We want a battery toy for children from 18 months up: a chubby upright cat in a cap, T-shirt, belt and boxing gloves that comes across the floor to whoever blows the whistle in the box. The arms should beat as it travels and the ears light up. Press a hand or foot and it names it, in Chinese or English as the parent has set it. It also records a few words and plays them back. We plan 60,000 a year. It sells in the cheap part of the market, so every part and every minute of assembly counts.

It runs on ordinary AA cells and should play for at least two hours on a set. It has to cross two metres of hard floor in about half a minute, with its stops to listen, and get over tile joints and board edges that stand up 1.5 mm. The toy must fit a box 350 wide, 280 high and 150 mm deep, wherever its arms stand, and weigh no more than 800 g with cells and whistle. It must pass EN 71-1 for under-threes and EN 62115: design for a 90 N pull and a 110 N push on anything a child can reach, and nothing that comes off by hand may fit the 31.7 mm small-parts cylinder. Children will also grab a moving arm and force it, say with 30 N at the hand. That must not break anything.

We're a toy maker with our own presses, toolroom, pad printing and hand-assembly benches. Nearby we can buy rotocast vinyl, plush and sewing, die casting, blow moulding, turned and stamped parts, springs, rubber, small motors and assembled circuit boards. Parents should only ever need a screwdriver for the cells, but our repair bench must be able to get inside.

# The design

## What the floor and the child ask for

Two metres in 30 s is 67 mm/s, pauses included, so the toy should roll somewhat faster. I budget 625 g; the parts as sized may come nearer 700 g, so I calculate with 0.7 kg, or 6.9 N.

The hard cases come from the child: 90 N on a glove or ear, 110 N on the cap or a button, and 30 N on an arm while its drive runs.

## Rolling in the shoes

| Choice | Taken | Alternative, and why it loses |
|---|---|---|
| Travel | A driven wheel in each shoe | Striding legs: at two steps a second each step covers 33 mm, and the whole weight must shift over one foot every time |
| Steering | Two motors, 76 mm track | One motor that turns only in reverse: up to 360° about one wheel, 478 mm or 5.4 s. Two motors turn 180° on the spot in 119 mm, 1.4 s |
| Arms | A crank on each wheel | Two more motors with reducers |
| Reduction | Four spur stages | A worm at about 30% efficiency gives 26 N mm at the wheel, no more than a step needs |

The arms therefore beat only while the toy travels, which is what was asked.

## Two trains from one set of mouldings

A 130-size motor turns at about 7,000 rpm loaded on three cells. Stages of 10:36, 10:32, 10:30 and 10:36 give 124:1, so the 30 mm wheel turns at 56 rpm: 88 mm/s.

| At one wheel | N mm |
|---|---|
| Climb a 1.5 mm edge: 3.4 N × 6.5 mm | 22 |
| Lift the arm: 1 N × 4 mm crank | 4 |
| Available: 0.7 × 124 × 0.65 | 57 |
| Clutch slips, greased (estimate) | 100 |

The clutch protects the teeth when a child holds or turns a wheel. A 13 N spring presses ridges on the last gear into a dog keyed to the axle. At slip the last mesh carries 100 / 9 = 11 N on 3.5 mm of face: by Lewis 11 / (3.5 × 0.5 × 0.2) = 31 MPa, where moist nylon yields at about 45.

A 110 N push on one side of the cap can rest wholly on one wheel, 6.8 mm outside the outer bearing. The 3 mm hexagon axle then sees 110 × 6.8 / 2.8 = 267 MPa; drawn, this steel yields at about 400. That bearing carries 136 N on about 5.8 × 3 mm, or 8 MPa.

Both trains stack on one middle plate, and both sides use the same case, cover and gears. Acetal and nylon alternate down the train, so no gear meshes with its own material.

## Keeping weight on the tyres

Four rollers steady the toy, but six rigid contacts would lift the driven wheels off an uneven floor. The toe rollers therefore rise 3 mm against light springs. A 1.5 mm edge under the heels dips the toes by 1.5 × 53.5 / 35 = 2.3 mm, and the tyres keep about 5 N of the 6.9 N.

The springs give 0.24 N in all at rest and 0.95 N at the top. Under 0.5 N there is enough to tip the toy back onto its heels.

A push on the back of the crown, 25 mm behind the wheels, puts 110 × 25 / 35 = 79 N on the heel rollers; further back, all 110 N. Their holders have struts up to the hips' rim, so this load bypasses the thin sole.

## Arms that beat and give way

The 4 mm crank moves a 16 mm lever on the arm: 14.5° each way. A rigid link would put a forced arm straight onto the crank, which cannot turn away at its dead centres, so the link is two strips with a spring between them.

The spring must hold against the arm's weight (1 N at the lever) and a press on the glove's button (0.8 N × 79 / 16 = 4 N). It is preloaded to 6.6 N and reaches 13.4 N with the arm forced to its far stop. Beyond that the sleeve's rim takes the hand's force.

## Buttons that survive a fist

Each switch closes after 1.3 mm. At 1.6 mm the button's skirt lands on moulded posts or walls, so a 110 N push bypasses switch and board. Tabs behind the shell keep each button in.

## Hearing the whistle, and the leads

Three microphones, one in the nose and two at the back of the head, compare when the tone arrives. They are at most 99 mm apart, under half the 430 mm wavelength of an 800 Hz tone, so the phase is unambiguous. The motors pause while the toy listens.

The seven plugs on the main board are all different. Glove leads pass through the shoulders, with a cable tie to take a pull. The shoes' lead has a second plug at the sole, so the sole comes off without opening the shirt.

## Materials and processes

At 60,000 a year nearly everything structural is moulded. Shells split where both halves draw, and bosses and ribs have draft.

| Family | Material | Process and what it asks |
|---|---|---|
| Shoes, shirt, head, belt, gloves, battery door | PP | Injection moulded; tough when dropped; walls 1.7 to 2 mm, belt 1.3 |
| Cap, ears, nose, arms, buttons, slider, sole, holders, speaker clamp, gear covers, guides, whistle | ABS | Injection moulded; holds size, can be glued and welded |
| Ear lenses | SAN | Injection moulded, translucent |
| Gear cases, middle plate, links, rollers, some gears | Acetal | Injection moulded; low friction |
| Wheels, bushes, dogs, other gears | PA6 | Injection moulded; runs against acetal |
| Axles | Free-cutting steel | Hexagon bar, cut and turned |
| Tyres; microphone sleeves | Natural rubber; silicone | Pressed |
| Springs; cell contacts | Spring steel; DC01 steel | Coiled; stamped and plated |
| Speaker gasket | Foam | Die cut |

Motors, assembled FR4 boards, switches, speaker, microphones, LEDs, pins, clips and screws are bought.

## Building and opening it

1. Stack one gear train on the middle plate and close its case. Add cover, wheel and links, then do the other side.
2. Build arms, head and both shirt halves aside.
3. Lay arms, gearbox and head in the shirt's rear, plug in the leads and screw on the front.
4. Slide the shoes over the hips, then plug in the sole and screw it to shoes and gearbox.
5. Fit cells and door.

The door's two screws are captive and run in steel nuts, since it is opened for every set of cells. The toy's shells all open with a screwdriver. The ears are glued, the whistle is welded and the wheels are pressed on their axles.

## Check against the brief

| Target | Verdict |
|---|---|
| Two metres in about 30 s | Met by calculation: 23 s rolling, 7 s left for listening; to be tested on tired cells |
| 1.5 mm edges | Torque and toe travel suffice; the tyres need a grip of about 0.5; to be tested |
| Two hours | Met by calculation: alkaline cells give about 1.5 Ah at this drain, / 0.5 A = 3 h; to be tested |
| 350 × 280 × 150 mm | Met: about 315 wide with both arms forced up, 251 high, 135 deep |
| 800 g | Met on estimate: 625 to 700 g |
| 90 N pull, 110 N push | Missed at the ears, the rest to be tested. The ear's flange laps the cap by only 1 to 1.6 mm, is cut through in front by the window, and relies on glue as well. It must lap far enough to hold the 90 N without glue; the width has to be worked out and tested, and takes room under the cap: 0.9 mm more at the ends, and they catch the bosses of the cap's screws as the ear goes in. Those bosses may have to move |
| 30 N on an arm | The drive gives way; sleeve rim to be tested |
| Small parts | Missed at the ears: one that is pulled off, 38 × 27 × 19 mm and tapering, fits the cylinder. So would a tyre, 30 mm across, and its rim has a flange on the inner side only: if it pulls off, the rim needs an outer one. Whistle, 46 mm across, is too large for the cylinder; the rest to be confirmed after the pull tests |
| Rest of EN 71-1 | Drop, torque, edges and the noise of whistle and speaker to be tested |
| EN 62115 | Captive door screws and a resettable fuse provided; to be tested |
| Names in two languages, recording | Buttons, language switch, microphones and speaker are drawn; the controller's program isn't shown, and must be proved on a sample |
| Low cost | Not costed: parts and bench minutes have to be added up before release |

The weak spots are my own trade-offs. There are 78 screws and eight boards, which cost bench time in a cheap toy. Moulded clips should replace the 14 screws of the main, glove, shoe and sole boards; their hold in a drop is to be tested, and the moulds get dearer. The switch board keeps its screws, which take a push on the slider. The rollers do not swivel, so they scrub sideways in turns; a trial must show that the toy still steers. The two link strips are both acetal and rub when an arm is held, so they need a wear test.

## Ears that may pull off, and screws to save

Neither change is in the model that follows. The ears hold up its release, since a child could choke on a loose one. The clips do not, but should be settled before the moulds are cut.

design.py (build123d, millimetres) builds the pieces and their assembly, and ends with product, the parts list, where each made piece names the folder of its shop programs. Its other words: bodies: what moves as one, the first standing still; joins: how the copies of a body hold; joints: a tree, each at 0 in the pose drawn; stops: copies that meet at the end of a range; loops: pins that close a linkage; couples: gears, screws, belts and cables; followers: pushed along until they touch; rolls: how it runs on the floor; springs: their two ends; cables: drawn only; order: each copy with the way it comes from, and how far; show: about six seconds of the product at work; along: threaded on before the wire is fixed; beside: lies by the product; yearly: how many are made in a year; spec: the ratings, loads, sizes and flows of such a product; drives: what moves each axis. Part 1 of 4:

FILE: design.py
"""Whistle-following cat toy. It rolls on one driven wheel in each shoe and steers by their difference; a crank on each wheel swings the arm above it."""

import functools
import math
from bisect import bisect
from itertools import accumulate

from build123d import *


# ---- Mouldings and screws
WALL = 2.0  # shirt and head
THIN = 1.7  # shoes, cap, arms, gloves, door and whistle
DRAFT = 1.0  # bosses, ribs and deep pockets
LAND, LIP_PLAY, LIP_H = 0.95, 0.12, 1.4  # lip joint of two halves
FAR = 150  # past any piece
SCREW_D, SCREW_L, SCREW_LONG = 2.6, 8, 10
SMALL_D, SMALL_L, SMALL_LONG = 2.2, 6.5, 8  # screws for boards and holders
PILOT = 0.8  # pilot hole for each mm of screw
BOSS_D, SMALL_BOSS_D = 5.4, 4.6
WELL_D, WELL_BORE, WELL_FLOOR, WELL_SPIGOT = 8.4, 5.6, 1.6, 1.2  # the sunk seat of a screw's head

# ---- Shoes: both are one moulding. Rows are height, x from and to, y from and to
SOLE_Z, SOLE_T, ANKLE_Z = 5, 1.6, 46
LEG_X, ANKLE_R, HEEL_R, HEEL_BLEND = 17.5, 37.8, 46, 6
TOE = [(5, -6, 64, -63, 22), (13, -6, 63.5, -62.5, 20), (21, -5.5, 62.3, -59.7, 16), (28, -3.5, 59.8, -54, 10), (33.3, 2.5, 55, -46.3, 3), (36.2, 13, 47, -38, -5), (37.3, 27, 35, -26, -18)]
TOE_N = 2.15
STRAP_W, STRAP_FLARE, STRAP_H = 3.4, 1.7, 1.1
SHOE_SCREWS = [(52, -33), (13, -45), (46.6, 25.2)]
SHOE_PILOT_DEEP = 23  # the pilots of these screws end here at the latest
SOLE_SEAT = 7.7
SOLE_RIB, SOLE_RIB_TOP, SOLE_FRAME = 1.2, 11, (48.5, -21.5)
ROLLER_D, ROLLER_W, ROLLER_WEB, ROLLER_PIN_L, ROLLER_PLAY = 12, 5.6, 1.6, 14, 0.4
TOE_ROLLER = (32.5, -53.5)
HEEL_ROLLER = (17.5, 35)
TOE_FLOAT = 3  # the toe rollers rise so far in their slots: an edge of 3 under the toes, or of 2 under the heels, leaves the driven wheels on the floor
TOE_SPRING_X, TOE_SPRING_L, TOE_SPRING_D, TOE_SPRING_WALL = 5.3, 7, 2.4, 0.8  # one stands on each end of a toe roller's pin
TOE_SPRING_WIRE, TOE_SPRING_COILS, TOE_SPRING_SQUEEZE = 0.16, 10, 1  # the four give 0.24 N, and 0.95 N at the top; 0.35 N there tips the toy back onto its heels
HOLDER_T, HOLDER_SCREW, HOLDER_TAIL = 3, 9.8, 8.3  # the screws stand on the roller's axis
STRUT_T, STRUT_BACK, STRUT_TOP = 1.1, 1, 41.1  # a heel holder reaches up to the hips' rim
SOLE_BOARD, SOLE_BOARD_AT, SOLE_SOCKET_Y = (26, 13), (0, -30, 12), 2.5  # where the lead from the shirt meets those of both shoe buttons
SOLE_BOARD_HOLES = [(-10, -2.5), (10, -2.5)]
SOLE_PADS = [(x, -4) for x in (-4.6, -2, 2, 4.6)]

# ---- Push buttons: diameter, tilt of the face, depth of the skirt and of the switch's tip below the face's middle
BUTTON_D, BUTTON_WALL, BUTTON_PLAY, TAB_T, TAB_OUT = 21, 1.4, 0.3, 1.2, 1.6
BUTTON_FREE, BUTTON_OVER = 0.3, 0.3  # a button's play before its switch, and its stroke past the switch's closing until its skirt lands on a moulded stop
PIP_W, PIP_H = 2.4, 0.6  # the middle of a button's rib, which follows the plunger down while the rest stays clear of the switch's body
SHOE_TILT, SHOE_SKIRT, SHOE_SWITCH, SHOE_BUTTON_Y, SHOE_BUTTON_Z = 40, 11.4, 10.1, -49.5, 32
SHOE_RIM_R = 0.25  # the rim of the toe's hole, which a finger meets with the button down
GLOVE_SKIRT, GLOVE_SWITCH = 12, 11
BADGE_D, BADGE_TILT, BADGE_SKIRT, BADGE_SWITCH = 24, 39, 16.4, 15
BADGE_AT, BADGE_TURN = (29.8, -45.5, 115), 127
TACT_W, TACT_H, TACT_BODY, TACT_TIP = 6, 5, 3.5, 3.5  # 6 x 6 x 5 switch with a silicone dome
TACT_TRAVEL, TACT_SQUEEZE = 1.3, 0.6  # it closes at the end of its travel; beyond that the dome's crown is squeezed
BUTTON_STROKE = TACT_TRAVEL + BUTTON_OVER
PCB_T, BOARD_HOLE = 1.6, 2.4
KEY_BOARD, KEY_BOARD_Y = (16, 18.5), 4.25
KEY_HOLES = [(-4.5, 7), (4.5, 7)]
KEY_PADS = [(-1.3, 11.8), (1.3, 11.8)]
TALK_BOARD = (41, 8)
TALK_HOLES = [(-17.4, 0), (17.4, 0)]
TALK_PADS = [(-11.5, -1.3), (-11.5, 1.3)]
TALK_WALL, TALK_WALL_L, TALK_WALL_BACK = 1.3, 36, 5.6  # the holder's side walls

# ---- Gearbox: each side is drawn with z along its axle, from the toy's middle outward, and y up
MODULE, SHIFT, BACKLASH, PRESSURE = 0.5, 0.3, 0.1, 20
PINION_TEETH, FIRST_TEETH, SECOND_TEETH, THIRD_TEETH, OUTPUT_TEETH = 10, 36, 32, 30, 36
WHEEL_D, TYRE_W, RIM_D, TYRE_STRETCH = 30, 7, 25, 1
AXLE_Z = WHEEL_D / 2
THIRD_Z = AXLE_Z + MODULE * (PINION_TEETH + OUTPUT_TEETH) / 2
SECOND_Z = THIRD_Z + MODULE * (PINION_TEETH + THIRD_TEETH) / 2
FIRST_Z = SECOND_Z + MODULE * (PINION_TEETH + SECOND_TEETH) / 2
MOTOR_Z = FIRST_Z + MODULE * (PINION_TEETH + FIRST_TEETH) / 2
RATIO = FIRST_TEETH * SECOND_TEETH * THIRD_TEETH * OUTPUT_TEETH / PINION_TEETH**4
PLATE_T, CASE_IN, CASE_WALL = 2, 29.5, 1.6
CASE_OUT = CASE_IN + CASE_WALL
CASE_W, CASE_FOOT_W, CASE_FOOT, CASE_KNEE, CASE_TOP, BELLY_R = 25.4, 37.4, 9, 19.5, 68.2, 11.7
CASE_EARS, EAR_BOSS = [(15.8, 27), (-15.8, 61)], 6.5
CASE_RIBS, LEAD_FORK = (40.3, 44.2), (9, 14.7, 2.6)  # the hips' floor lies between the ribs; floor, middle and width of their slot for the shoes' lead
CASE_SCREW = (25.8, 14.4)  # the sole's screws into the case
GEAR_W, PINION_W, OUTPUT_W, FIRST_NECK = 2.5, 5, 3.5, 1.6
MOTOR_PINION_X, FIRST_X, SECOND_X, THIRD_X, OUTPUT_X = 32, 32.6, 26.3, 23, 18  # inner faces
MOTOR_PINION_D, FIRST_HUB, FIRST_HOLE = 6, 0.4, 7  # the motor's pinion passes the hole for its nose, and the first gear's a hole of its own
PIN_D, PIN_L, PIN_X, FIRST_PIN_X, PIN_SEAT = 2, 20, 12.2, 19, 5  # the pins are pressed into the middle plate
RUN, LOOSE, PRESS = 0.1, 0.2, 0.06  # play on steel, play between two mouldings, and interference of a press fit
HEX, AXLE_X, AXLE_L, AXLE_KNURL, AXLE_CHAMFER = 3, 1.5, 38, 6, 0.4
CLIP_GROOVE, CLIP_D, CLIP_T, GROOVE_W = 2.3, 6, 0.6, 0.7  # E-clip DIN 6799 2.3
WHEEL_X, WHEEL_W, THROW, CRANK_D = 33.2, 8.8, 4, 3.5
BUSH_D, JOURNAL_L, COLLAR_T, END_PLAY = 6, 3, 1.2, 0.3
DOG_D, DOG_L, DOG_TEETH, DOG_TOOTH, DOG_FLANK = 11, 10, 6, 0.8, 45
SPRING_WIRE, SPRING_D, SPRING_COILS, SPRING_SQUEEZE, SPRING_SEAT = 0.7, 6, 3.5, 2.9, 1  # 13 N, and 17 N on the ridges' crests: greased, the clutch slips at 0.1 N m
INNER_BUSH_X, OUTER_BUSH_X = PLATE_T / 2 + END_PLAY, CASE_IN - END_PLAY - COLLAR_T
CLIP_X = OUTPUT_X - DOG_L - CLIP_T
SPRING_X = OUTPUT_X + OUTPUT_W - SPRING_SEAT
SPRING_L = OUTER_BUSH_X - SPRING_X
MOTOR_D, MOTOR_FLATS, MOTOR_L, MOTOR_NOSE, MOTOR_SHAFT_L, MOTOR_TABS = 20.1, 15.1, 25, 6.1, 9, 6.6  # 130 motor
MOTOR_TAIL, MOTOR_TAIL_L = 10, 2.3  # the boss on its end cap
COVER_X, COVER_W, COVER_FOOT, COVER_TOP, COVER_WALL = 41.4, 24.6, 32.7, 64, 1.4
COVER_SCREW, COVER_SPIGOT = (8.2, 59.5), 0.5

# ---- Sprung links: the spring lies in a trough of the inner strip, between two fingers of the outer one. Both run in a channel on the gear cover
LINK_X, LINK_T, LINK_W, GUIDE_Z = 44, 2.4, 9, 82
ARM_LINK_FOOT, LINK_GIVE, FORK_OUT, FORK_PRONG = 36, 10, 1.8, 1.8
PRONG_OUT, STEADY_Z = 3, 104  # the fork's upper prong reaches over the nose of a lowered arm, and a rib of the cover keeps the fork from leaning off it
LINK_SPRING_Z, LINK_SPRING_L, LINK_SPRING_D, LINK_SPRING_SUNK = 72, 21, 6, 3.15
LINK_SPRING_WIRE, LINK_SPRING_COILS, LINK_SPRING_SQUEEZE = 0.6, 12, 9.5  # 6.6 N against 5 N from the arm and a press on its button; 13.4 N when the arm is forced to its far stop
TROUGH_DEEP, TROUGH_END, FINGER_W, FINGER_L, FINGER_H = 8.2, 2, 1.6, 3, 7
CRANK_LINK_TOP = LINK_SPRING_Z + LINK_SPRING_L + FINGER_L
RAIL_T, RAIL_FOOT, RAIL_TOP, RAIL_X, GUIDE_T = 1.2, 45, 97.5, LINK_X + LINK_T + LOOSE, 1.6
GUIDE_SCREWS = [(8, 73), (-8, 90)]
LEAD_EYE, LEAD_EYE_D = (8, 108), 2.6  # holds the glove's lead off the link

# ---- Shirt: corners of its outline as radius and height
SHIRT = [(20, 54), (67.3, 56.2), (63.9, 93), (40.3, 140.4), (25, 141)]
HEM_Z, SHIRT_TOP = 56.6, 139.2
HEM_R, WAIST_R = 9.5, 30
SET_BACK = 1.2  # each half's axis lies behind the seam, for draft
LEVEL_DRAFT = 0.7  # level faces of those halves slope away from the seam
HIPS_R, HIPS_Z, HIPS_BLEND = 34.6, 41, 20
COLLAR = [(38, 140), (42.8, 140), (45.4, 134), (50.7, 123.5), (38, 123.5)]
COLLAR_EDGE = [(0, 138), (7, 124.5), (23, 128), (50, 131.5)]
COLLAR_BACK_Z = 131
CHEST_BAND, CHEST_BAND_H = [(49.2, 115.5), (43.2, 127)], 0.5
LEAD_COMB = (112, -30)  # height and tip of the fork that gathers the leads of switch, badge and speaker
SLEEVE_AT, SLEEVE_RISE, SLEEVE_R, SLEEVE_FLARE = (45, 125.5), 4, 13.3, 4
SLEEVE_END, SLEEVE_END_R, STRIPE = (46, 138), 27.5, (12.5, 19)
ARM_HOLE = (11.2, 9)
NECK_R, NECK_FLANGE, NECK_Z, NECK_KEY = 35.5, 38.3, 134.2, 2
SHIRT_SCREWS = [(55, 69, -16), (50.6, 103, -7), (66, 136, 2.6)]  # x, height and y of the seat
BELT_Z, BELT_H, BELT_T, BELT_GAP = 91, 16.4, 1.3, 0.1
BELT_SCREW, BELT_PEG = (52.5, 24.5), 37.5
BUCKLE, BUCKLE_Y, BUCKLE_LEAN = (31, 23), -65.5, 10
KNOB, SLIDE_TRAVEL, KNOB_Z, KNOB_Y, SLIDE_Y = (11, 8.4), 8, 91.5, -68.3, -55
SWITCH, LEVER, LEVER_H = (20, 8, 6), 3, 6  # slide switch
SWITCH_BOARD, SWITCH_BOARD_Y = (24, 27.5), -1.25
SWITCH_HOLES = [(-8, 9), (8, -9)]
SWITCH_PADS = [(x, -12.5) for x in (-3.75, -1.25, 1.25, 3.75)]
PATCH_AT, PATCH, PATCH_H, PATCH_SLOT = (-31, 107.3), (19, 12.5), 0.8, (14, 1.5, 3.4)
SPEAKER_D, SPEAKER_H, SPEAKER_RIM, SPEAKER_Y, SPEAKER_TURN, CLAMP_EAR = 28, 5, 1.1, -22, 52, 19
GASKET_T, GASKET_FITTED, GASKET_W = 2, 1.35, 1.9

# ---- Battery bay and main board
CELL_D, CELL_L, CELL_PITCH, BAY_Z = 14.3, 50.3, 15.5, 96  # AA cell, IEC LR6
BAY, BAY_FLOOR, LEDGE_Y, BAY_WALL = (58.4, 46.6), 22.5, 37, 1.8
DOOR = [(6, 32.4), (31.4, 25.2)]
DOOR_SCREW, DOOR_PLAY = 28, 0.25
DOOR_THREAD, DOOR_SCREW_L, DOOR_NECK, DOOR_NECK_L = 2.5, 10, 1.9, 6  # captive screw
DOOR_CLIP_D, DOOR_CLIP_T = 4.5, 0.5  # E-clip DIN 6799 1.9
NUT_AF, NUT_T, NUT_SUNK, NUT_WEB, NUT_BOSS_D = 5, 2, 7.4, 2, 8.4  # ISO 4032 M2.5, behind the wall that it draws on
KEEPER_AT, WASHER_D, WASHER_BORE, WASHER_T = (4.2, 2.4), 6, 2.7, 0.5  # a washer, ISO 7089 M2.5, laps over the nut's corner and keeps it in its pocket
STRIP_T, CONTACT_W, CONTACT_H, DIMPLE_D, DIMPLE_H = 0.3, 14, 14.2, 1.7, 1
CONTACT_TAB, CONTACT_HOLE = (3, 6), 1.5
CELL_SPRING_L = BAY[0] - CELL_L - DIMPLE_H - 2 * STRIP_T
CELL_SPRING_WIRE, CELL_SPRING_D, CELL_SPRING_COILS, CELL_SPRING_SQUEEZE = 0.5, 4.9, 4.5, 3  # 4.8 N, and 2.9 N on the shortest cell
MAIN_BOARD, MAIN_Y = (66, 48), 14
MAIN_HOLES = [(x, y) for x in (-25.5, 25.5) for y in (-19.5, 19.5)]
PH, XH = (2, 3.9, 4.5, 6, 7.8), (2.5, 4.9, 5.75, 7, 9.8)  # JST series: pitch, length beyond the pins, width, height, and height with the plug
SOCKETS = {  # place on the main board, turn, ways and series; no two are alike
    "battery": (-14, -19.4, 180, 2, XH), "motors": (2, -20, 0, 4, PH), "shoes": (15, -20, 0, 5, PH), "chest": (-27.5, -6.5, 90, 8, PH),
    "left glove": (27.5, 9, 90, 2, PH), "right glove": (-27.5, 9, 90, 3, PH), "head": (-3, 20, 0, 10, PH),
}
WIRE_D, WIRE_BEND, SPEAKER_TAGS, MIC_PADS, LAMP_LEGS = 1.0, 6, 8.9, 1.1, 1.27  # 26 AWG thin-wall wire

# ---- Arms and gloves, drawn with x along the arm from the shoulder and z toward the back of the hand
SHOULDER, ARM_SLOPE, ARM_LEVER = (60, 125.5), 38, 16
ARM = [(-5, 6), (3, 6.2), (8, 7.7), (14.5, 10.5), (25, 11.7), (37.5, 10.8), (48, 9.6), (61, 9.1)]
ARM_SCREW = 21
ARM_STOPS = (-20.5, 17)  # where the arm meets the rim of its sleeve
ARM_ROOT, ARM_ROOT_BORE, ARM_CHANNEL = 7.6, 8, 2.2
ARM_TIE = 10.1  # the tie on the glove's lead, which bears on the root when the lead is pulled
CABLE_TIE_BUNDLE = 2
CABLE_TIE_W, CABLE_TIE_T, CABLE_TIE_HEAD_L, CABLE_TIE_HEAD_W, CABLE_TIE_HEAD_H = 2.5, 1, 5, 4.7, 3.6  # cable tie 2.5 x 100
TRUNNION_D, TRUNNION_FROM, TRUNNION_TO, NOSE_D = 6.4, 6.8, 10.4, 4.6
CUFF = [(47.2, 0), (47.8, 13), (50, 15.6), (53.5, 16.1), (63, 12.4), (66, 11.8), (66, 0)]
FIST = [(59, -9, 9, -8, 8), (64, -15.5, 15.5, -14.5, 13.3), (68.5, -18.7, 18.7, -16.8, 16.2), (73, -20.2, 20.2, -16.6, 17.7), (77.5, -20.7, 20.7, -25.5, 18.4), (86, -20.5, 20.5, -29, 17.2), (93.5, -18.3, 18.3, -27, 13), (99, -13.8, 13.8, -21.5, 8), (102, -8.5, 8.5, -13.5, 4.8), (103.4, -2.4, 2.4, -2.7, 2.3)]
THUMB = [(60.5, -12.4, -5, -3.4, 3.4), (65, -20.5, -8, -8, 7), (70, -26.8, -10, -12.4, 7.5), (75, -29.3, -11, -15.6, 5.6), (79.5, -28.8, -11.5, -16.2, 4), (82.5, -26.5, -13, -13.3, 3.2), (84, -23.5, -15.5, -6.5, 2.8)]
GLOVE_BUTTON = (79, 18.9)
GLOVE_SCREWS = [(55, -3.2), (93.8, -3.2)]

# ---- Head. Rows are height, x from and to, y from and to
HEAD = [(139.6, -36.5, 36.5, -36.5, 36.5), (141.7, -44, 44, -43, 43), (146, -52.3, 52.3, -49, 50), (152, -59.5, 59.5, -53.7, 55.5), (159.5, -65, 65, -57.5, 59), (169, -68.6, 68.6, -60, 60.4), (177, -69.5, 69.5, -60.6, 60.2),
        (186, -68.3, 68.3, -60, 58), (196, -64.6, 64.6, -58, 53.5), (207, -57.5, 57.5, -54, 45), (215, -46, 46, -44, 35), (220, -28, 28, -27, 21), (223.6, -2.6, 2.6, -2.6, 2.4)]
HEAD_SCREWS = [(43, 153, -16), (46, 196, -20)]
SNOUT, SNOUT_Z, SNOUT_TIP, SNOUT_BACK, SNOUT_SCREW = (8.8, 5.3), 172.3, -64.3, -55.5, 12.5
SNOUT_FLANGE, SNOUT_FLANGE_T = -5.4, 2
MIC_D, MIC_H, SLEEVE_D, SLEEVE_H = 6, 2.7, 8, 3.8  # 6 mm electret in its rubber sleeve
SOUND_HOLES, SOUND_HOLE = [(0, 1.7), (-1.7, -1), (1.7, -1)], 1.2
REAR_MIC, REAR_MIC_HOLE = (31, 36.5, 155), 4
CAP_Z, CAP_TILT, BRIM_R = 183, 23, 2.2  # rows run square to the brim
CAP = [(0, -72.6, 72.6, -65, 70.8), (12, -69, 69, -65, 64.9), (24, -63.3, 63.3, -61.6, 58.4), (36, -55, 55, -55.8, 49.4), (48, -43, 43, -47.3, 35.3), (57, -29, 29, -36.8, 19.3), (62, -15, 15, -25.5, 3.5), (63.6, -4, 4, -15, -8)]
BRIM_MORE = (1.6, 0.6)
CAP_SCREW = (9, 224.6)
CROWN_RIBS, CROWN_Z = (9, 23), 211
CREST, CREST_T = [(46, CROWN_Z), (46, 215.5), (38.4, 221), (32.2, 226)], 2.8  # a web along the seam, under the cap
CAP_RIB, CAP_RIB_TURNS = (18, 52), (40, 90, 140, 220, 270, 320)  # ribs that seat the cap on the head
EAR_AT, EAR_LEAN, EAR_SEAT, EAR_WALL, EAR_FLANGE = (43, -2, 232.5), 40, -4.6, 1.6, 1.4
EAR = [(-6, -18.2, 18.2, -7.8, 7.8), (0, -16.6, 16.6, -7.5, 7.5), (9, -12.9, 12.9, -6.8, 6.8), (15, -9.4, 9.4, -5.8, 5.8), (18.5, -6.5, 6.5, -4.6, 4.6), (20.5, -3.8, 3.8, -3.2, 3.2), (21.1, -2, 2, -1.9, 1.9)]
EAR_WINDOW = [(-7, 11.6), (0, 10), (6.7, 7), (11.2, 3.2), (12.5, 0)]
LENS_GRID, LENS_GROOVE = 2.4, 0.2
LAMP_AT = -14  # 5 mm LED, along the ear's axis

# ---- Whistle, drawn with x along the mouthpiece and z along the chamber's axis
CHAMBER = [(23.2, 0), (22.5, 8), (19.8, 16), (15.8, 21), (12.5, 23)]
MOUTHPIECE = [(-8, 4, 19.8, -14, 14), (2, 1, 23.9, -16, 16), (12, 1, 23.7, -15.2, 15.2), (23, 6.3, 21.6, -13.2, 13.2), (32, 8.3, 19.6, -12, 12), (39, 8.8, 18.2, -11.5, 11.5), (48, 9.1, 16.6, -11, 11)]
MOUTH_X, WINDOW, LOOP_AT, LOOP_D, LOOP_HOLE = 39, (7.5, 16), (-26, 4.5), 17, 6
WINDWAY, WINDWAY_ROOF, WINDWAY_END = 1.4, 21.9, 13
MOUTH_SEAM, MOUTH_SEAM_W, MOUTH_SEAM_DEEP = 26, 0.7, 0.3
WHISTLE_PINS = [(-12, -16.6), (-14.6, 14.3), (18.7, -8.3)]
WHISTLE_AT, WHISTLE_TURN, WHISTLE_DIP = (-101, -38), -30, 48

# ---- Frames
UPRIGHT = Plane((0, 0, 0), x_dir=(0, 0, 1), z_dir=(0, 1, 0))
HALF_TURN = Rot(0, 0, 180)
SIDES = {"left": Location(), "right": HALF_TURN}
DRIVE = Plane.YZ.location
ARM_PLACE = Pos(SHOULDER[0], 0, SHOULDER[1]) * Rot(0, ARM_SLOPE, 0)
CAP_PLANE = Plane(Pos(0, 0, CAP_Z) * Rot(-CAP_TILT, 0, 0) * UPRIGHT.location)
EAR_PLACES = [Pos(s * EAR_AT[0], *EAR_AT[1:]) * Rot(0, s * EAR_LEAN, 0) for s in (1, -1)]
LAMP_PLACES = [ear * Pos(0, -EAR_AT[1], LAMP_AT) for ear in EAR_PLACES]
ROLLER_PLACES = [Pos(s * x, y, ROLLER_D / 2) * Rot(0, 0, turn) for (x, y), turn in ((TOE_ROLLER, 0), (HEEL_ROLLER, 180)) for s in (1, -1)]
HOLDER_PLACES = [place * Pos(0, 0, PIN_D / 2 + TOE_FLOAT) for place in ROLLER_PLACES]
TOE_SPRING_PLACES = [place * Pos(s * TOE_SPRING_X, 0, PIN_D / 2) for place in ROLLER_PLACES[:2] for s in (1, -1)]
SHOE_BUTTONS = [Pos(s * TOE_ROLLER[0], SHOE_BUTTON_Y, SHOE_BUTTON_Z) for s in (1, -1)]
SHOE_BOARD_PLACES = [place * Pos(0, 0, -SHOE_SWITCH - TACT_H - PCB_T) for place in SHOE_BUTTONS]
SOLE_BOARD_PLACE = Pos(SOLE_BOARD_AT)
GLOVE_BUTTON_PLACE = Pos(GLOVE_BUTTON[0], 0, GLOVE_BUTTON[1]) * Rot(0, 0, 90)
GLOVE_BOARD_PLACE = GLOVE_BUTTON_PLACE * Pos(0, 0, -GLOVE_SWITCH - TACT_H - PCB_T)
BADGE_PLACE = Pos(BADGE_AT) * Rot(90, 0, 0) * Rot(0, 0, BADGE_TURN)
TALK_PLACE = BADGE_PLACE * Pos(0, 0, -BADGE_SWITCH - TACT_H - PCB_T)
SWITCH_PLACE = Pos(0, SLIDE_Y + TAB_T + 0.2 + SWITCH[2] + PCB_T, KNOB_Z) * Rot(90, 0, 0)
SPEAKER_PLACE = Pos(PATCH_AT[0], SPEAKER_Y, PATCH_AT[1]) * Rot(90, 0, 0) * Rot(0, 0, SPEAKER_TURN)
MAIN_PLACE = Pos(0, MAIN_Y, BAY_Z) * Rot(90, 0, 0)
BAY_PLACE = Pos(0, 0, BAY_Z) * Rot(-90, 0, 0)
SNOUT_PLACE = Pos(0, SNOUT_BACK, SNOUT_Z) * Rot(90, 0, 0)
MIC_PLACES = [SNOUT_PLACE, *(Pos(s * REAR_MIC[0], *REAR_MIC[1:]) * Rot(-90, 0, 0) for s in (1, -1))]
FLIP = Rot(180, 0, 0)


def facing(x, y, z, way):
    """A place whose z axis points to the back (1) or to the front (-1)."""
    return Pos(x, y, z) * Rot(-90 * way, 0, 0)


# Screw seats: the origin lies under the head, and z points toward the driver
SHIRT_SEATS = [facing(s * x, y, z, 1) for x, z, y in SHIRT_SCREWS for s in (1, -1)]
HEAD_SEATS = [facing(s * x, y, z, 1) for x, z, y in HEAD_SCREWS for s in (1, -1)]
BELT_SEATS = {way: [facing(s * BELT_SCREW[0], way * BELT_SCREW[1], BELT_Z, -way) for s in (1, -1)] for way in (1, -1)}
DOOR_SEATS = [BAY_PLACE * Rot(0, 0, turn) * Pos(0, DOOR_SCREW, LEDGE_Y + WELL_FLOOR) for turn in (180, 0)]
KEEPER_SEATS = [seat * Pos(*KEEPER_AT, -NUT_SUNK - NUT_T - WASHER_T) * FLIP for seat in DOOR_SEATS]
CAP_SEATS = [Pos(s * CAP_SCREW[0], 0, CAP_SCREW[1]) * FLIP for s in (1, -1)]
SHOE_SEATS = [Pos(s * x, y, SOLE_SEAT) * FLIP for x, y in SHOE_SCREWS for s in (1, -1)]
DRIVE_SEATS = [Pos(s * CASE_SCREW[0], t * CASE_SCREW[1], SOLE_SEAT) * FLIP for s in (1, -1) for t in (1, -1)]
CASE_SEATS = [Pos(*ear, PLATE_T / 2 + WELL_FLOOR) for ear in CASE_EARS]
COVER_SEATS = [Pos(s * COVER_SCREW[0], COVER_SCREW[1], COVER_X) for s in (1, -1)]
GUIDE_SEATS = [Pos(*at, RAIL_X + GUIDE_T) for at in GUIDE_SCREWS]
ARM_SEAT = Pos(ARM_SCREW, 0, -WELL_FLOOR) * FLIP * Rot(0, 0, 30)
GLOVE_SEATS = [Pos(x, 0, z) * FLIP for x, z in GLOVE_SCREWS]
SNOUT_SEATS = [SNOUT_PLACE * Pos(s * SNOUT_SCREW, 0, SNOUT_FLANGE) * FLIP for s in (1, -1)]
CLAMP_SEATS = [SPEAKER_PLACE * Pos(s * CLAMP_EAR, 0, -SPEAKER_RIM - WELL_FLOOR) * FLIP for s in (1, -1)]
TALK_SEATS = [TALK_PLACE * Pos(x, y, -WELL_FLOOR) * FLIP for x, y in TALK_HOLES]
SWITCH_SEATS = [SWITCH_PLACE * Pos(x, y) * FLIP for x, y in SWITCH_HOLES]
MAIN_SEATS = [MAIN_PLACE * Pos(x, y, PCB_T) for x, y in MAIN_HOLES]
GLOVE_BOARD_SEATS = [GLOVE_BOARD_PLACE * Pos(x, y, PCB_T) for x, y in KEY_HOLES]
SHOE_BOARD_SEATS = [place * Pos(x, y, PCB_T) for place in SHOE_BOARD_PLACES for x, y in KEY_HOLES]
SOLE_BOARD_SEATS = [SOLE_BOARD_PLACE * Pos(x, y, PCB_T) for x, y in SOLE_BOARD_HOLES]
HOLDER_SEATS = [place * Pos(s * HOLDER_SCREW, 0, HOLDER_T) for place in HOLDER_PLACES for s in (1, -1)]


# ---- Sculpted bodies
def half_section(x, y0, y1, z0, z1, n, lean):
    """Half an oval across X, y0 to y1 wide at z0 and reaching z1. n: 2 is an ellipse, more is fuller. Its sides lean in by lean, the draft."""
    y, half, high = (y0 + y1) / 2, (y1 - y0) / 2, z1 - z0
    lean = min(lean * abs(high), 0.6 * half)
    turns = [k * math.pi / 400 for k in range(401)]
    rise = [abs(math.sin(t)) ** (2 / n) if 0 < k < 400 else 0 for k, t in enumerate(turns)]
    fine = [(y + (half - lean * r) * math.copysign(abs(math.cos(t)) ** (2 / n), math.cos(t)), z0 + high * r) for t, r in zip(turns, rise)]
    run = [0, *accumulate(math.dist(a, b) for a, b in zip(fine, fine[1:]))]
    spots = [(bisect(run, s := run[-1] * k / 12) - 1, s) for k in range(1, 12)]
    points = [fine[0], *([a + (b - a) * (s - run[i]) / (run[i + 1] - run[i]) for a, b in zip(fine[i], fine[i + 1])] for i, s in spots), fine[-1]]
    ways = [Vector(0, -lean, way * high).normalized() * (run[-1] / 12) for way in (1, -1)]
    return Edge.make_spline([Vector(x, *p) for p in points], ways, parameters=list(range(13)), scale=False)


def even_rows(rows, wall, count):
    """Rows at even steps on smooth curves through the given ones, moved inward by wall, each with the steepness of its sides."""
    steps = [math.hypot(b[0] - a[0], max(abs(v - u) for u, v in zip(a[1:], b[1:]))) for a, b in zip(rows, rows[1:])]
    rates = [[(v - u) / h for u, v in zip(a, b)] for a, b, h in zip(rows, rows[1:], steps)]
    slopes = [rates[0], *([2 * p * q / (p + q) if p * q > 0 else 0 for p, q in zip(a, b)] for a, b in zip(rates, rates[1:])), rates[-1]]
    fine = []
    for i in range(count):
        s, k = i * sum(steps) / (count - 1), 0
        while k < len(steps) - 1 and s > steps[k]:
            s, k = s - steps[k], k + 1
        t, h = s / steps[k], steps[k]
        fine.append([(1 + 2 * t) * (1 - t) ** 2 * a + t * (1 - t) ** 2 * h * p + t * t * (3 - 2 * t) * b + t * t * (t - 1) * h * q for a, b, p, q in zip(rows[k], rows[k + 1], slopes[k], slopes[k + 1])])
    outward = (-1, 1, -1, 1)
    for k, row in enumerate(fine):
        a, b = fine[max(k - 1, 0)], fine[min(k + 1, count - 1)]
        dx, grow = b[0] - a[0], [(v - u) * way for u, v, way in zip(a[1:], b[1:], outward)]
        shift = wall * math.sin(math.atan2(sum(grow) / 4, dx))
        sides = [v - way * (wall * math.hypot(dx, g) - shift * g) / dx for v, g, way in zip(row[1:], grow, outward)]
        yield row[0] + shift, *sides, min(math.hypot(1, max(map(abs, grow[:2])) / dx), 4)


def hull(rows, wall=0.0, n=2.0, side=0, past=0.0, open_start=False, open_end=False, at=Plane.XY, count=20):
    """A smooth solid along X through rows (x, y0, y1, z0, z1), or with wall the room inside it, which runs out through an open end.
    side: 1 or -1 gives the drafted half above or below z = 0, reaching past that plane."""
    rows = [list(row) for row in even_rows(rows, wall, count)]
    for k, near, way, is_open in ((0, 1, -1, open_start), (-1, -2, 1, open_end)):
        if wall and is_open:
            more = (abs(wall) + 0.2) / abs(rows[k][0] - rows[near][0])
            rows[k][:5] = [a + (a - b) * more for a, b in zip(rows[k][:5], rows[near][:5])]
    wires = []
    for x, y0, y1, z0, z1, steep in rows:
        if side:
            base, lean = -side * past, math.tan(math.radians(1.5)) * steep
            wires.append(Wire([half_section(x, y0, y1, base, z1 if side > 0 else z0, n, lean), Edge.make_line((x, y0, base), (x, y1, base))]))
        else:
            wires.append(Wire([half_section(x, y0, y1, (z0 + z1) / 2, z, n, 0) for z in (z1, z0)]))
    return Solid.make_loft([at * wire for wire in wires])


# ---- Plain features
def slab(x0=-FAR, x1=FAR, y0=-FAR, y1=FAR, z0=-FAR, z1=2 * FAR):
    return Solid.make_box(x1 - x0, y1 - y0, z1 - z0, Plane((x0, y0, z0)))


def beyond(way, y=0.0):
    """All that lies behind (1) or before (-1) y."""
    return slab(y0=y) if way > 0 else slab(y1=y)


def below(z):
    """What lies under a front half's floor at that height."""
    return Pos(0, 0, z) * Rot(-LEVEL_DRAFT, 0, 0) * slab(z1=0)


def above(z):
    """What lies over a front half's roof at that height."""
    return Pos(0, 0, z) * Rot(LEVEL_DRAFT, 0, 0) * slab(z0=0)


def rod(d, z0, z1, draft=0.0):
    """A round along z that is d across at z0 and widens by draft toward z1."""
    base, long = Plane((0, 0, z0), x_dir=(1, 0, 0), z_dir=(0, 0, z1 - z0)), abs(z1 - z0)
    return Solid.make_cone(d / 2, d / 2 + long * math.tan(math.radians(draft)), long, base) if draft else Solid.make_cylinder(d / 2, long, base)


def bar(w, h, z0, z1, draft=DRAFT):
    """A rib along z that is w x h at z0 and widens by draft toward z1."""
    more = 2 * abs(z1 - z0) * math.tan(math.radians(draft))
    return Solid.make_loft([Wire.make_rect(w + g, h + g, Plane.XY.offset(z)) for g, z in ((0, z0), (more, z1))], ruled=True)


def oval(a, b, z0, z1, draft=1.0):
    """An elliptic rod with the half axes a and b at z0."""
    more = abs(z1 - z0) * math.tan(math.radians(draft))
    return Solid.make_loft([Wire([Edge.make_ellipse(a + g, b + g, Plane.XY.offset(z))]) for g, z in ((0, z0), (more, z1))], ruled=True)


def drafted(sketch, z0, z1, draft=DRAFT):
    """A sketch of lines and arcs laid at z0, widening by draft toward z1."""
    face = Pos(0, 0, z0) * sketch.face()
    face = face if face.normal_at().Z * (z1 - z0) > 0 else -face
    return Solid.extrude_taper(face, (0, 0, z1 - z0), -draft) if draft else Solid.extrude(face, (0, 0, z1 - z0))


def turned(points, smooth=False):
    """A body turned about z from its outline (radius, z); smooth runs one curve through all but the first and the last point."""
    with BuildPart() as body:
        with BuildSketch(Plane.XZ):
            with BuildLine():
                if smooth:
                    Spline(*points[1:-1])
                    Polyline(points[-2], points[-1], points[0], points[1])
                else:
                    Polyline(*points, close=True)
            make_face()
        revolve(axis=Axis.Z)
    return body.part


def rounded_outline(points, radius, inset=0.0):
    with BuildSketch() as outline:
        Polygon(*points, align=None)
        fillet(outline.vertices(), radius)
        if inset:
            offset(amount=-inset)
    return outline.sketch


def slot_outline(w, h):
    with BuildSketch() as outline:
        SlotOverall(w, h)
    return outline.sketch


def plate_outline(w, h, radius):
    with BuildSketch() as outline:
        RectangleRounded(w, h, radius)
    return outline.sketch


def both_sides(shape):
    return [shape, shape.mirror(Plane.YZ)]


def seam_face(half):
    """The face in which a front half meets its rear."""
    return max((face for face in half.faces().filter_by(Plane.XZ) if abs(face.center().Y) < 1e-4), key=lambda face: face.area)


# ---- Screw features, each at its seat
def boss(seat, long, gap=WELL_FLOOR, screw=SCREW_D):
    """A boss whose tip lies gap under the seat, cored right through, with a lead-in."""
    d, hole = BOSS_D if screw == SCREW_D else SMALL_BOSS_D, PILOT * screw / 2
    grow = long * math.tan(math.radians(DRAFT))
    return seat * turned([(hole + 0.3, -gap), (d / 2, -gap), (d / 2 + grow, -gap - long), (hole - 0.7 * grow, -gap - long), (hole, -gap - 0.3)])


def well(seat, long, spigot=WELL_SPIGOT):
    """The tube in which a screw's head sinks; its spigot centres the boss."""
    return seat * rod(WELL_D, -WELL_FLOOR - spigot, long, DRAFT)


def well_bore(seat, long, spigot=WELL_SPIGOT):
    r, hole, slope = WELL_BORE / 2, SCREW_D / 2 + 0.15, math.tan(math.radians(DRAFT))
    under = [(hole, -WELL_FLOOR), (r, -WELL_FLOOR), (r + 0.25, -WELL_FLOOR - spigot - 0.1), (0, -WELL_FLOOR - spigot - 0.1)] if spigot else [(hole, -WELL_FLOOR - 0.1), (0, -WELL_FLOOR - 0.1)]
    return seat * turned([(0, long), (r + long * slope, long), (r, 0), (hole, 0), *under])


def button_bore(d, tilt, skirt):
    """The hole in which a push button slides."""
    play = BUTTON_PLAY - 0.2
    return oval(d / 2 + play, d / 2 * math.cos(math.radians(tilt)) + play, d / 2, -skirt - 3)


def button_sleeve(d, tilt, skirt):
    """The guide round that hole; its end stops the button's tabs."""
    more = BUTTON_PLAY + BUTTON_WALL + 0.3
    return oval(d / 2 + more, d / 2 * math.cos(math.radians(tilt)) + more, -skirt + TAB_T + BUTTON_FREE, d / 2)


# ---- The skin: each outer shape as one solid, or with inset what lies that far inside it
def both_legs(radius, blend):
    """A circle round each leg, and a blend between the two."""
    with BuildSketch() as outline:
        with Locations(*[side * Pos(LEG_X, 0) * HALF_TURN for side in SIDES.values()]):
            Circle(radius)
        fillet([v for v in outline.vertices() if abs(v.X) < 1e-6], blend)
    return outline.face()


def heel(inset, flare=0.0):
    slope = (HEEL_R + flare - ANKLE_R) / (ANKLE_Z - SOLE_Z)
    past = 1 if inset else 0
    foot = Pos(0, 0, SOLE_Z - past) * both_legs(HEEL_R + flare - inset + past * slope, HEEL_BLEND + inset)
    return Solid.extrude_taper(foot, (0, 0, ANKLE_Z - SOLE_Z + 2 * past), math.degrees(math.atan(slope)))


@functools.cache
def toe(inset):
    return hull(TOE, inset, TOE_N, open_start=True, at=UPRIGHT, count=16)


@functools.cache
def shoes_body(inset=0.0):
    with BuildPart() as shoes:
        add([toe(inset), heel(inset)])
        if not inset:  # the strap over the instep
            add(toe(-STRAP_H) & heel(-STRAP_W, STRAP_FLARE) & slab(z0=SOLE_Z))
        split(bisect_by=Plane.YZ)
        mirror(about=Plane.YZ)
    return shoes.part


@functools.cache
def trunk(inset):
    """The shirt's round body, on the axis of the front half."""
    with BuildPart() as body:
        with BuildSketch(Plane.YZ) as outline:
            Polygon(*SHIRT, *[(-r, z) for r, z in SHIRT[::-1]], align=None)
            for (_, z), radius in zip(SHIRT[1:3], (HEM_R, WAIST_R)):
                fillet([v for v in outline.vertices() if abs(v.Y - z) < 1e-6], radius)
            if inset:
                offset(amount=-inset, kind=Kind.INTERSECTION)
            split(bisect_by=Plane.YZ)
        revolve(axis=Axis.Z)
    return Pos(0, SET_BACK, 0) * body.part


def sleeve(inset):
    axis = Pos(SLEEVE_AT[0], SET_BACK / 3, SLEEVE_AT[1]) * Rot(0, 90 - SLEEVE_RISE, 0) * Rot(0, 0, 90)
    flare = math.tan(math.radians(SLEEVE_FLARE))
    with BuildPart() as body:
        add(axis * rod(2 * (SLEEVE_R - inset - 9 * flare), -9, 35, SLEEVE_FLARE))
        if not inset:  # the raised stripe
            add(axis * rod(2 * (SLEEVE_R + 0.5 + STRIPE[0] * flare), *STRIPE, SLEEVE_FLARE))
        add(facing(SLEEVE_END[0], 0, SLEEVE_END[1], -1) * Rot(0, 0, 180) * rod(2 * (SLEEVE_END_R - inset) + 0.7, -5, 20, -SLEEVE_FLARE), mode=Mode.INTERSECT)
    return body.part


@functools.cache
def shirt_body(inset=0.0, past=0.0):
    """The front half of shirt, sleeves and hips."""
    with BuildPart() as body:
        extrude(Pos(0, SET_BACK / 2, HIPS_Z - 1) * both_legs(HIPS_R - inset, HIPS_BLEND + inset), amount=22, dir=(0, 0, 1))
        add(below(HIPS_Z + inset), mode=Mode.SUBTRACT)
        add([trunk(inset).cut(below(HEM_Z + inset), above(SHIRT_TOP - inset)), *both_sides(sleeve(inset))])
        add(beyond(1, past), mode=Mode.SUBTRACT)
    return body.part


def collar(edge):
    """The raised collar of a front half, above its lower edge."""
    with BuildPart() as band:
        with BuildSketch(Plane.XZ):
            Polygon(*[(-x, z) for x, z in edge[:0:-1]], *edge, (edge[-1][0], 145), (-edge[-1][0], 145), align=None)
        extrude(amount=60)
        add(Pos(0, SET_BACK) * Rot(0, 0, 90) * turned(COLLAR), mode=Mode.INTERSECT)
        add(above(SHIRT_TOP), mode=Mode.SUBTRACT)
    return band.part


def belt_band(inner):
    with BuildPart() as band:
        add(trunk(-BELT_GAP - BELT_T))
        add([beyond(1, -BELT_GAP), below(BELT_Z - BELT_H / 2), above(BELT_Z + BELT_H / 2)], mode=Mode.SUBTRACT)
        add(trunk(inner), mode=Mode.SUBTRACT)
    return band.part


def buckle_body(inset):
    with BuildPart() as body:
        add(facing(0, 0, BELT_Z, 1) * drafted(plate_outline(BUCKLE[0] - 2 * inset, BUCKLE[1] - 2 * inset, 3 - inset), BUCKLE_Y - 3, -45, 2))
        add(Pos(0, BUCKLE_Y + inset, BELT_Z) * Rot(-BUCKLE_LEAN, 0, 0) * beyond(-1), mode=Mode.SUBTRACT)
        if not inset:
            fillet(body.faces().sort_by(Axis.Y)[0].edges(), 1)
    return body.part


@functools.cache
def head_body(side, inset=0.0, past=0.0):
    return hull(HEAD, inset, 2.0, side, past, at=UPRIGHT, count=26)


@functools.cache
def cap_body(inset=0.0):
    """The brim is rolled: the wall thickens toward it at the front and back."""
    z, x0, x1, y0, y1 = CAP[0]
    rows = [(z, x0, x1, y0 + BRIM_MORE[0], y1 - BRIM_MORE[1]), *CAP[1:]] if inset else CAP
    return hull(rows, inset, open_start=True, at=CAP_PLANE, count=18)


@functools.cache
def ear_body(inset=0.0):
    return hull(EAR, inset, 3.0, open_start=True, at=UPRIGHT, count=14)


def arm_body(inset, side):
    ends = 0.5 if inset else 0
    points = [(r - inset, x + ends * ((k == len(ARM) - 1) - (k == 0))) for k, (x, r) in enumerate(ARM)]
    whole = Rot(0, 90, 0) * Rot(0, 0, 90 - 90 * side) * turned([(0, points[0][1]), *points, (0, points[-1][1])], smooth=True)
    return whole if inset else whole & (slab(z0=0) if side > 0 else slab(z1=0))


@functools.cache
def glove_body(side, inset=0.0, past=0.0):
    """The back (1) or the palm (-1) of the left glove: cuff, fist and thumb."""
    with BuildPart() as glove:
        with BuildSketch() as outline:
            Polygon(*CUFF, *[(x, -r) for x, r in CUFF[-2:0:-1]], align=None)
            fillet([v for v in outline.vertices() if CUFF[0][0] < v.X < CUFF[4][0]], 3)
            if inset:
                offset(amount=-inset, kind=Kind.INTERSECTION)
            split(bisect_by=Plane.XZ)
        revolve(axis=Axis.X)
        add(slab(z1=-past) if side > 0 else slab(z0=past), mode=Mode.SUBTRACT)
        add(hull(FIST, inset, 2.6, side, past))
        add(hull(THUMB, inset, 2.3 if side > 0 else 2.7, side, past, count=14))
    return glove.part


def chamber(inset):
    points = [(r - inset * math.cos(a), z + (inset * -math.sin(a) if z else -inset)) for (r, z), a in zip(CHAMBER, map(math.radians, (0, 12, 30, 48, 62)))]
    return Rot(0, 0, 250) * turned([(0, points[0][1]), *points, (0, CHAMBER[-1][1] - inset)], smooth=True)


def mouthpiece(inset):
    """Cut square at the tip, past which its hollow runs on."""
    return hull(MOUTHPIECE, inset, 4.5, 1, inset, count=12) & slab(x1=MOUTH_X + inset)


# ---- Shoes, sole and rollers
@functools.cache
def shoes_inside():
    """The shoes up to just under their skin: what stands inside ends there."""
    return shoes_body(THIN / 2) & slab(z1=ANKLE_Z - 0.5)


def make_shoes():
    with BuildPart() as shoes:
        add([boss(seat, 40) for seat in SHOE_SEATS])
        add([seat * rod(SCREW_D, -WELL_FLOOR - SHOE_PILOT_DEEP, -40) for seat in SHOE_SEATS])
        add([place * button_sleeve(BUTTON_D, SHOE_TILT, SHOE_SKIRT) for place in SHOE_BUTTONS])
        add(shoes_inside(), mode=Mode.INTERSECT)
        add(shoes_body() - shoes_body(THIN))
        add([place * button_bore(BUTTON_D, SHOE_TILT, SHOE_SKIRT) for place in SHOE_BUTTONS], mode=Mode.SUBTRACT)
        rims = shoes.edges(Select.LAST).filter_by(lambda edge: edge.bounding_box().max.Z > SHOE_BUTTON_Z)
        fillet(rims.sort_by(SortBy.LENGTH)[-2:], SHOE_RIM_R)
    return shoes.part


def sole_ribs(foot):
    """A frame round the openings for gearbox and wheels, and ribs from it to both sides of each roller."""
    (side, front), rear, toe_y = SOLE_FRAME, HEEL_ROLLER[1] - 11, SHOE_BUTTON_Y + KEY_HOLES[0][1]
    along = [(side, front - 6, rear - 4), *((TOE_ROLLER[0] + x, toe_y, front) for x, _ in KEY_HOLES)]
    ribs = [Pos(s * x, (y0 + y1) / 2) * bar(SOLE_RIB, y1 - y0, SOLE_RIB_TOP, foot) for x, y0, y1 in along for s in (1, -1)]
    ribs += [place * Pos(x, 6.4) * bar(SOLE_RIB, 9.2, -LOOSE, foot - place.position.Z) for place in HOLDER_PLACES for x, _ in KEY_HOLES]
    return ribs + [Pos(0, y) * bar(2 * half, SOLE_RIB, SOLE_RIB_TOP, foot) for y, half in ((front, side), (rear, side - 7.5))]


def shoe_button_stops(foot):
    """Posts on which the skirts of the shoe buttons land."""
    top, x = SHOE_BUTTON_Z - SHOE_SKIRT - BUTTON_STROKE, BUTTON_D / 2
    return [Pos(place.position.X + s * x, SHOE_BUTTON_Y + y) * bar(w, h, top, foot, 0.5) for place in SHOE_BUTTONS for s in (1, -1) for y, w, h in ((0.4, 4, 1.2), (2.2, 1.2, 4))]


def make_sole():
    top, axle = SOLE_Z + SOLE_T, ROLLER_D / 2
    cheek = ROLLER_W / 2 + ROLLER_PLAY
    block = slot_outline(2 * HOLDER_SCREW + SMALL_BOSS_D, SMALL_BOSS_D)
    with BuildPart() as sole:
        add(section(shoes_body(THIN + 0.25), Plane.XY.offset(top), mode=Mode.PRIVATE).faces())
        extrude(amount=SOLE_T, dir=(0, 0, -1))
        add([seat * rod(WELL_D - 0.2, -WELL_FLOOR, SOLE_SEAT - top + 0.5) for seat in SHOE_SEATS + DRIVE_SEATS])
        add([boss(seat, seat.position.Z - PCB_T - top + 0.7, PCB_T, SMALL_D) for seat in SHOE_BOARD_SEATS + SOLE_BOARD_SEATS])
        add(sole_ribs(top - 0.5) + shoe_button_stops(top - 0.5))
        add([place * drafted(block, 0, top - 0.5 - place.position.Z) for place in HOLDER_PLACES])
        add([place * drafted(block, -PIN_D / 2 - 1.2, top - 0.8 - axle) for place in ROLLER_PLACES])
        add([seat * rod(PILOT * SMALL_D, -PCB_T - 0.3, top - 0.6 - seat.position.Z, -0.7) for seat in SHOE_BOARD_SEATS + SOLE_BOARD_SEATS], mode=Mode.SUBTRACT)
        add([seat * bore(PILOT * SMALL_D, 0.4 - SMALL_LONG, -HOLDER_T) for seat in HOLDER_SEATS], mode=Mode.SUBTRACT)
        add([place * bar(2 * cheek, ROLLER_D + 0.6, top - axle, way, 0.5) for place in ROLLER_PLACES for way in (axle, -axle)], mode=Mode.SUBTRACT)
        add([place * roller_trough() for place in ROLLER_PLACES], mode=Mode.SUBTRACT)
        add([place * rod(TOE_SPRING_D + LOOSE, -LOOSE, TOE_FLOAT + 1, DRAFT) for place in TOE_SPRING_PLACES], mode=Mode.SUBTRACT)
        add([well_bore(seat, 4, 0) for seat in SHOE_SEATS + DRIVE_SEATS], mode=Mode.SUBTRACT)
        with BuildSketch():  # the gearbox's belly and the wheels look through
            Rectangle(2 * WHEEL_X, 2 * BELLY_R - 5.6)
            with Locations(*[(s * (WHEEL_X + WHEEL_W / 2), 0) for s in (1, -1)]):
                RectangleRounded(WHEEL_W + 1.4, WHEEL_D - 2.6, 1.5)
        extrude(amount=top + 1, mode=Mode.SUBTRACT)
    return sole.part


def roller_trough():
    """An upright slot for both ends of a roller's pin."""
    reach, d = ROLLER_PIN_L / 2 + 0.3, PIN_D + RUN
    return Pos(0, 0, RUN / 2) * (Rot(0, 90, 0) * rod(d, -reach, reach) + bar(2 * reach, d, 0, ROLLER_D / 2, 0.6))


def make_roller():
    half, bore_r, hub_r = ROLLER_W / 2, (PIN_D + RUN) / 2, 2.2
    with BuildPart() as roller:
        with BuildSketch(Plane.XZ):
            with BuildLine():
                Polyline((bore_r, 0), (bore_r, half - 0.1), (bore_r + 0.3, half + 0.2), (hub_r, half + 0.2), (hub_r + 0.1, ROLLER_WEB / 2),
                         (4.2, ROLLER_WEB / 2), (4.4, half), (ROLLER_D / 2 - 0.6, half), (ROLLER_D / 2 - 0.05, half - 0.6), (ROLLER_D / 2, 0), close=True)
            make_face()
            mirror(about=Plane.XZ)
        revolve(axis=Axis.Z)
    return roller.part

def roller_yoke():
    """It closes both slots of a roller, with a screw beside each."""
    gap = ROLLER_W / 2 + ROLLER_PLAY
    with BuildPart() as holder:
        with BuildSketch():
            SlotOverall(2 * HOLDER_SCREW + BOSS_D, BOSS_D)
            RectangleRounded(2 * gap + 5, HOLDER_TAIL, 1, align=(Align.CENTER, Align.MIN))
            Rectangle(2 * gap, ROLLER_D + 0.8, mode=Mode.SUBTRACT)
            with Locations((HOLDER_SCREW, 0), (-HOLDER_SCREW, 0)):
                Circle(SMALL_D / 2 + 0.15, mode=Mode.SUBTRACT)
        extrude(amount=HOLDER_T)
    return holder.part


def make_roller_holder():
    """The yoke of a toe roller, with a cup for each spring."""
    seat, d = TOE_SPRING_L - TOE_FLOAT, TOE_SPRING_D + LOOSE
    cups = [Pos(s * TOE_SPRING_X, 0) for s in (1, -1)]
    with BuildPart() as holder:
        add([roller_yoke(), *(cup * rod(d + 2 * TOE_SPRING_WALL, 1, seat + TOE_SPRING_WALL, -0.5) for cup in cups)])
        add([cup * turned([(0, 0), (d / 2 + 0.15, 0), (d / 2, 0.3), (d / 2 - 0.05, seat), (0, seat)]) for cup in cups], mode=Mode.SUBTRACT)
    return holder.part


def make_toe_spring():
    return coil(TOE_SPRING_D, TOE_SPRING_WIRE, TOE_SPRING_L)


def make_heel_holder():
    """The yoke with feet that hold the pin down, and a strut over them: a push on the toy goes from the hips' rim straight into the roller."""
    gap, top = ROLLER_W / 2 + ROLLER_PLAY, STRUT_TOP - HOLDER_PLACES[2].position.Z
    front = HOLDER_TAIL - 0.4
    with BuildPart() as holder:
        add(roller_yoke())
        add([Pos(s * (gap + 0.4 + STRUT_T / 2), (front - STRUT_BACK) / 2) * bar(STRUT_T, front + STRUT_BACK, top, HOLDER_T - 0.5, 0.5) for s in (1, -1)])
        add(Pos(0, front - STRUT_T / 2) * bar(2 * gap + 1.6, STRUT_T, top, HOLDER_T - 0.5, 0.5))
        add([Pos(s * (gap + 1.1), 0) * bar(1.8, PIN_D - LOOSE, RUN - TOE_FLOAT, 0.5, 1) for s in (1, -1)])
    return holder.part


# ---- Push buttons
def button_outside(d, tilt, skirt, inset=0.0):
    a, b = d / 2 - inset, d / 2 * math.cos(math.radians(tilt)) - inset
    return oval(a + 0.15, b + 0.15, -skirt - bool(inset), d / 2, -1) - Rot(tilt, 0, 0) * slab(z0=-inset - 0.4 * bool(inset))


def push_button(d, tilt, skirt, switch, star):
    """A cap with a sunk face. Two tabs keep it in and a pip on its cross rib presses the switch; a hard push ends with the skirt on its stop."""
    face = Plane(Rot(tilt, 0, 0))
    with BuildPart() as button:
        add(button_outside(d, tilt, skirt))
        fillet(button.faces().sort_by(Axis.Z)[-1].edges(), 1.1)
        add(slab(-d / 2 - TAB_OUT, d / 2 + TAB_OUT, -2.5, 2.5, -skirt, TAB_T - skirt))
        with BuildSketch(face) as hollow:
            Circle(d / 2 - 2.3)
            if star:
                Polygon(*[Vector(0, (d / 2 - 3) * (0.5 if k % 2 else 1)).rotate(Axis.Z, 36 * k) for k in range(10)], align=None, mode=Mode.SUBTRACT)
        extrude(hollow.sketch, amount=0.6, dir=(0, 0, -1), mode=Mode.SUBTRACT)
        reliefs = [Pos(s * (PIP_W + d) / 2, 0) * bar(d, 3, PIP_H - switch, -switch - 1) for s in (1, -1)]
        rib = bar(d, 1.2, -switch, d / 2, 0.5).cut(*reliefs)
        add(button_outside(d, tilt, skirt, BUTTON_WALL) - rib, mode=Mode.SUBTRACT)
    return button.part


def make_shoe_button():
    return push_button(BUTTON_D, SHOE_TILT, SHOE_SKIRT, SHOE_SWITCH, True)


def make_glove_button():
    return push_button(BUTTON_D, 0, GLOVE_SKIRT, GLOVE_SWITCH, True)


def make_badge():
    return push_button(BADGE_D, BADGE_TILT, BADGE_SKIRT, BADGE_SWITCH, False)


def make_talk_holder():
    """An H section behind the talk board. The badge's skirt lands on its walls, which carry the push to the screws."""
    stop, half = PCB_T + TACT_H + BADGE_SWITCH - BADGE_SKIRT - BUTTON_STROKE, TALK_BOARD[1] / 2 + LOOSE
    with BuildPart() as holder:
        with BuildSketch():
            RectangleRounded(TALK_WALL_L + 0.4, 2 * (half + TALK_WALL) + 0.4, 0.2)
            SlotOverall(*TALK_BOARD)
            with Locations(*TALK_HOLES):
                Circle(BOARD_HOLE / 2, mode=Mode.SUBTRACT)
            with Locations((TALK_PADS[0][0], 0)):  # the lead leaves through this window
                RectangleRounded(3.4, 5.4, 1, mode=Mode.SUBTRACT)
        extrude(amount=-WELL_FLOOR)
        add([Pos(0, s * (half + TALK_WALL / 2)) * bar(TALK_WALL_L, TALK_WALL, tip, -WELL_FLOOR / 2) for s in (1, -1) for tip in (stop, -TALK_WALL_BACK)])
    return holder.part


# ---- Gears
def gear_outline(teeth, shift):
    """Involute teeth. A pinion has a tooth straight up, a wheel a gap."""
    pitch, angle = MODULE * teeth / 2, math.radians(PRESSURE)
    base, root, tip = pitch * math.cos(angle), pitch + MODULE * (shift - 1.25), pitch + MODULE * (shift + (0.85 if shift > 0 else 1))
    thick = MODULE * (math.pi / 2 + 2 * shift * math.tan(angle)) - BACKLASH / 2

    def flank(r, tooth, side):
        roll = math.acos(min(base / r, 1))
        turn = math.pi / 2 + 2 * math.pi * (tooth + 0.5 * (shift < 0)) / teeth + side * (thick / (2 * pitch) + math.tan(angle) - angle - math.tan(roll) + roll)
        return r * math.cos(turn), r * math.sin(turn)

    start = max(base, root + 0.1)
    with BuildSketch() as outline:
        with BuildLine():
            for k in range(teeth):
                for side in (-1, 1):
                    Line(flank(root, k, side), flank(start, k, side))
                    ThreePointArc(*(flank(r, k, side) for r in (start, (start + tip) / 2, tip)))
                RadiusArc(flank(tip, k, -1), flank(tip, k, 1), -tip)
                RadiusArc(flank(root, k, 1), flank(root, k + 1, -1), -root)
        make_face()
    return outline.sketch


def bore(d, z0, z1, lead=0.25):
    """A hole with a lead-in at its upper end."""
    return turned([(0, z0 - 1), (d / 2, z0 - 1), (d / 2, z1 - lead), (d / 2 + lead, z1), (0, z1)])


def hexagon(across, z0, z1):
    with BuildPart() as prism:
        with BuildSketch(Plane.XY.offset(z0)):
            RegularPolygon(across / 2, 6, major_radius=False)
        extrude(amount=z1 - z0)
    return prism.part


def hex_lead_in(z, way):
    """The mouth of a hexagon hole in the face at z; way points into the piece."""
    return rod(HEX + 1.2, z - way * 0.1, z + way * 0.6, -45)


def make_pinion():
    """The motor's pinion; its outer end is pointed, to find its way through the case."""
    r = MOTOR_PINION_D / 2
    with BuildPart() as pinion:
        extrude(gear_outline(PINION_TEETH, SHIFT), PINION_W)
        add(turned([(0, 0), (r - 0.6, 0), (r, 0.6), (r, PINION_W), (0, PINION_W)]), mode=Mode.INTERSECT)
        add(bore(PIN_D - PRESS, 0, PINION_W), mode=Mode.SUBTRACT)
    return pinion.part


def compound_gear(teeth, neck=0.0, hub=0.0):
    """A wheel with the next stage's pinion under it, free on its pin."""
    with BuildPart() as gear:
        extrude(gear_outline(teeth, -SHIFT), GEAR_W)
        extrude(gear_outline(PINION_TEETH, SHIFT), -PINION_W - neck)
        if neck:
            add([rod(FIRST_HOLE - 0.7, -neck, 1, DRAFT), rod(4.2, 1, GEAR_W + hub)])
        add(FLIP * bore(PIN_D + RUN, -GEAR_W - hub, PINION_W + neck), mode=Mode.SUBTRACT)
    return gear.part


def make_first_gear():
    """Its wheel runs under the cover; its pinion reaches through the case's wall."""
    return compound_gear(FIRST_TEETH, FIRST_NECK, FIRST_HUB)


def make_second_gear():
    return compound_gear(SECOND_TEETH)


def make_third_gear():
    return compound_gear(THIRD_TEETH)


def clutch_teeth(play):
    """Radial ridges, pointing down from z = 0."""
    top = 0.2 + play
    foot = top + DOG_TOOTH / math.tan(math.radians(DOG_FLANK))
    with BuildPart() as tooth:
        with BuildSketch(Plane.YZ.offset(3.2 - 10 * play)):
            Polygon((-top, -DOG_TOOTH - play), (top, -DOG_TOOTH - play), (foot, 0), (-foot, 0), align=None)
        extrude(amount=DOG_D / 2 - 3.4 + 40 * play)
    return [Rot(0, 0, 360 * k / DOG_TEETH) * tooth.part for k in range(DOG_TEETH)]


def make_output_gear():
    """It is free on the axle. Under overload it rides up the dog's grooves against the spring, and stays in mesh."""
    with BuildPart() as gear:
        extrude(gear_outline(OUTPUT_TEETH, -SHIFT), OUTPUT_W)
        add(clutch_teeth(0))
        add([turned([(4.5, OUTPUT_W), (4.7, 2), (6.6, 2), (6.8, OUTPUT_W)]), rod(SPRING_D + LOOSE, OUTPUT_W - SPRING_SEAT, OUTPUT_W, 5)], mode=Mode.SUBTRACT)
        add(bore(HEX / math.cos(math.radians(30)) + RUN, 0, OUTPUT_W - SPRING_SEAT), mode=Mode.SUBTRACT)
    return gear.part
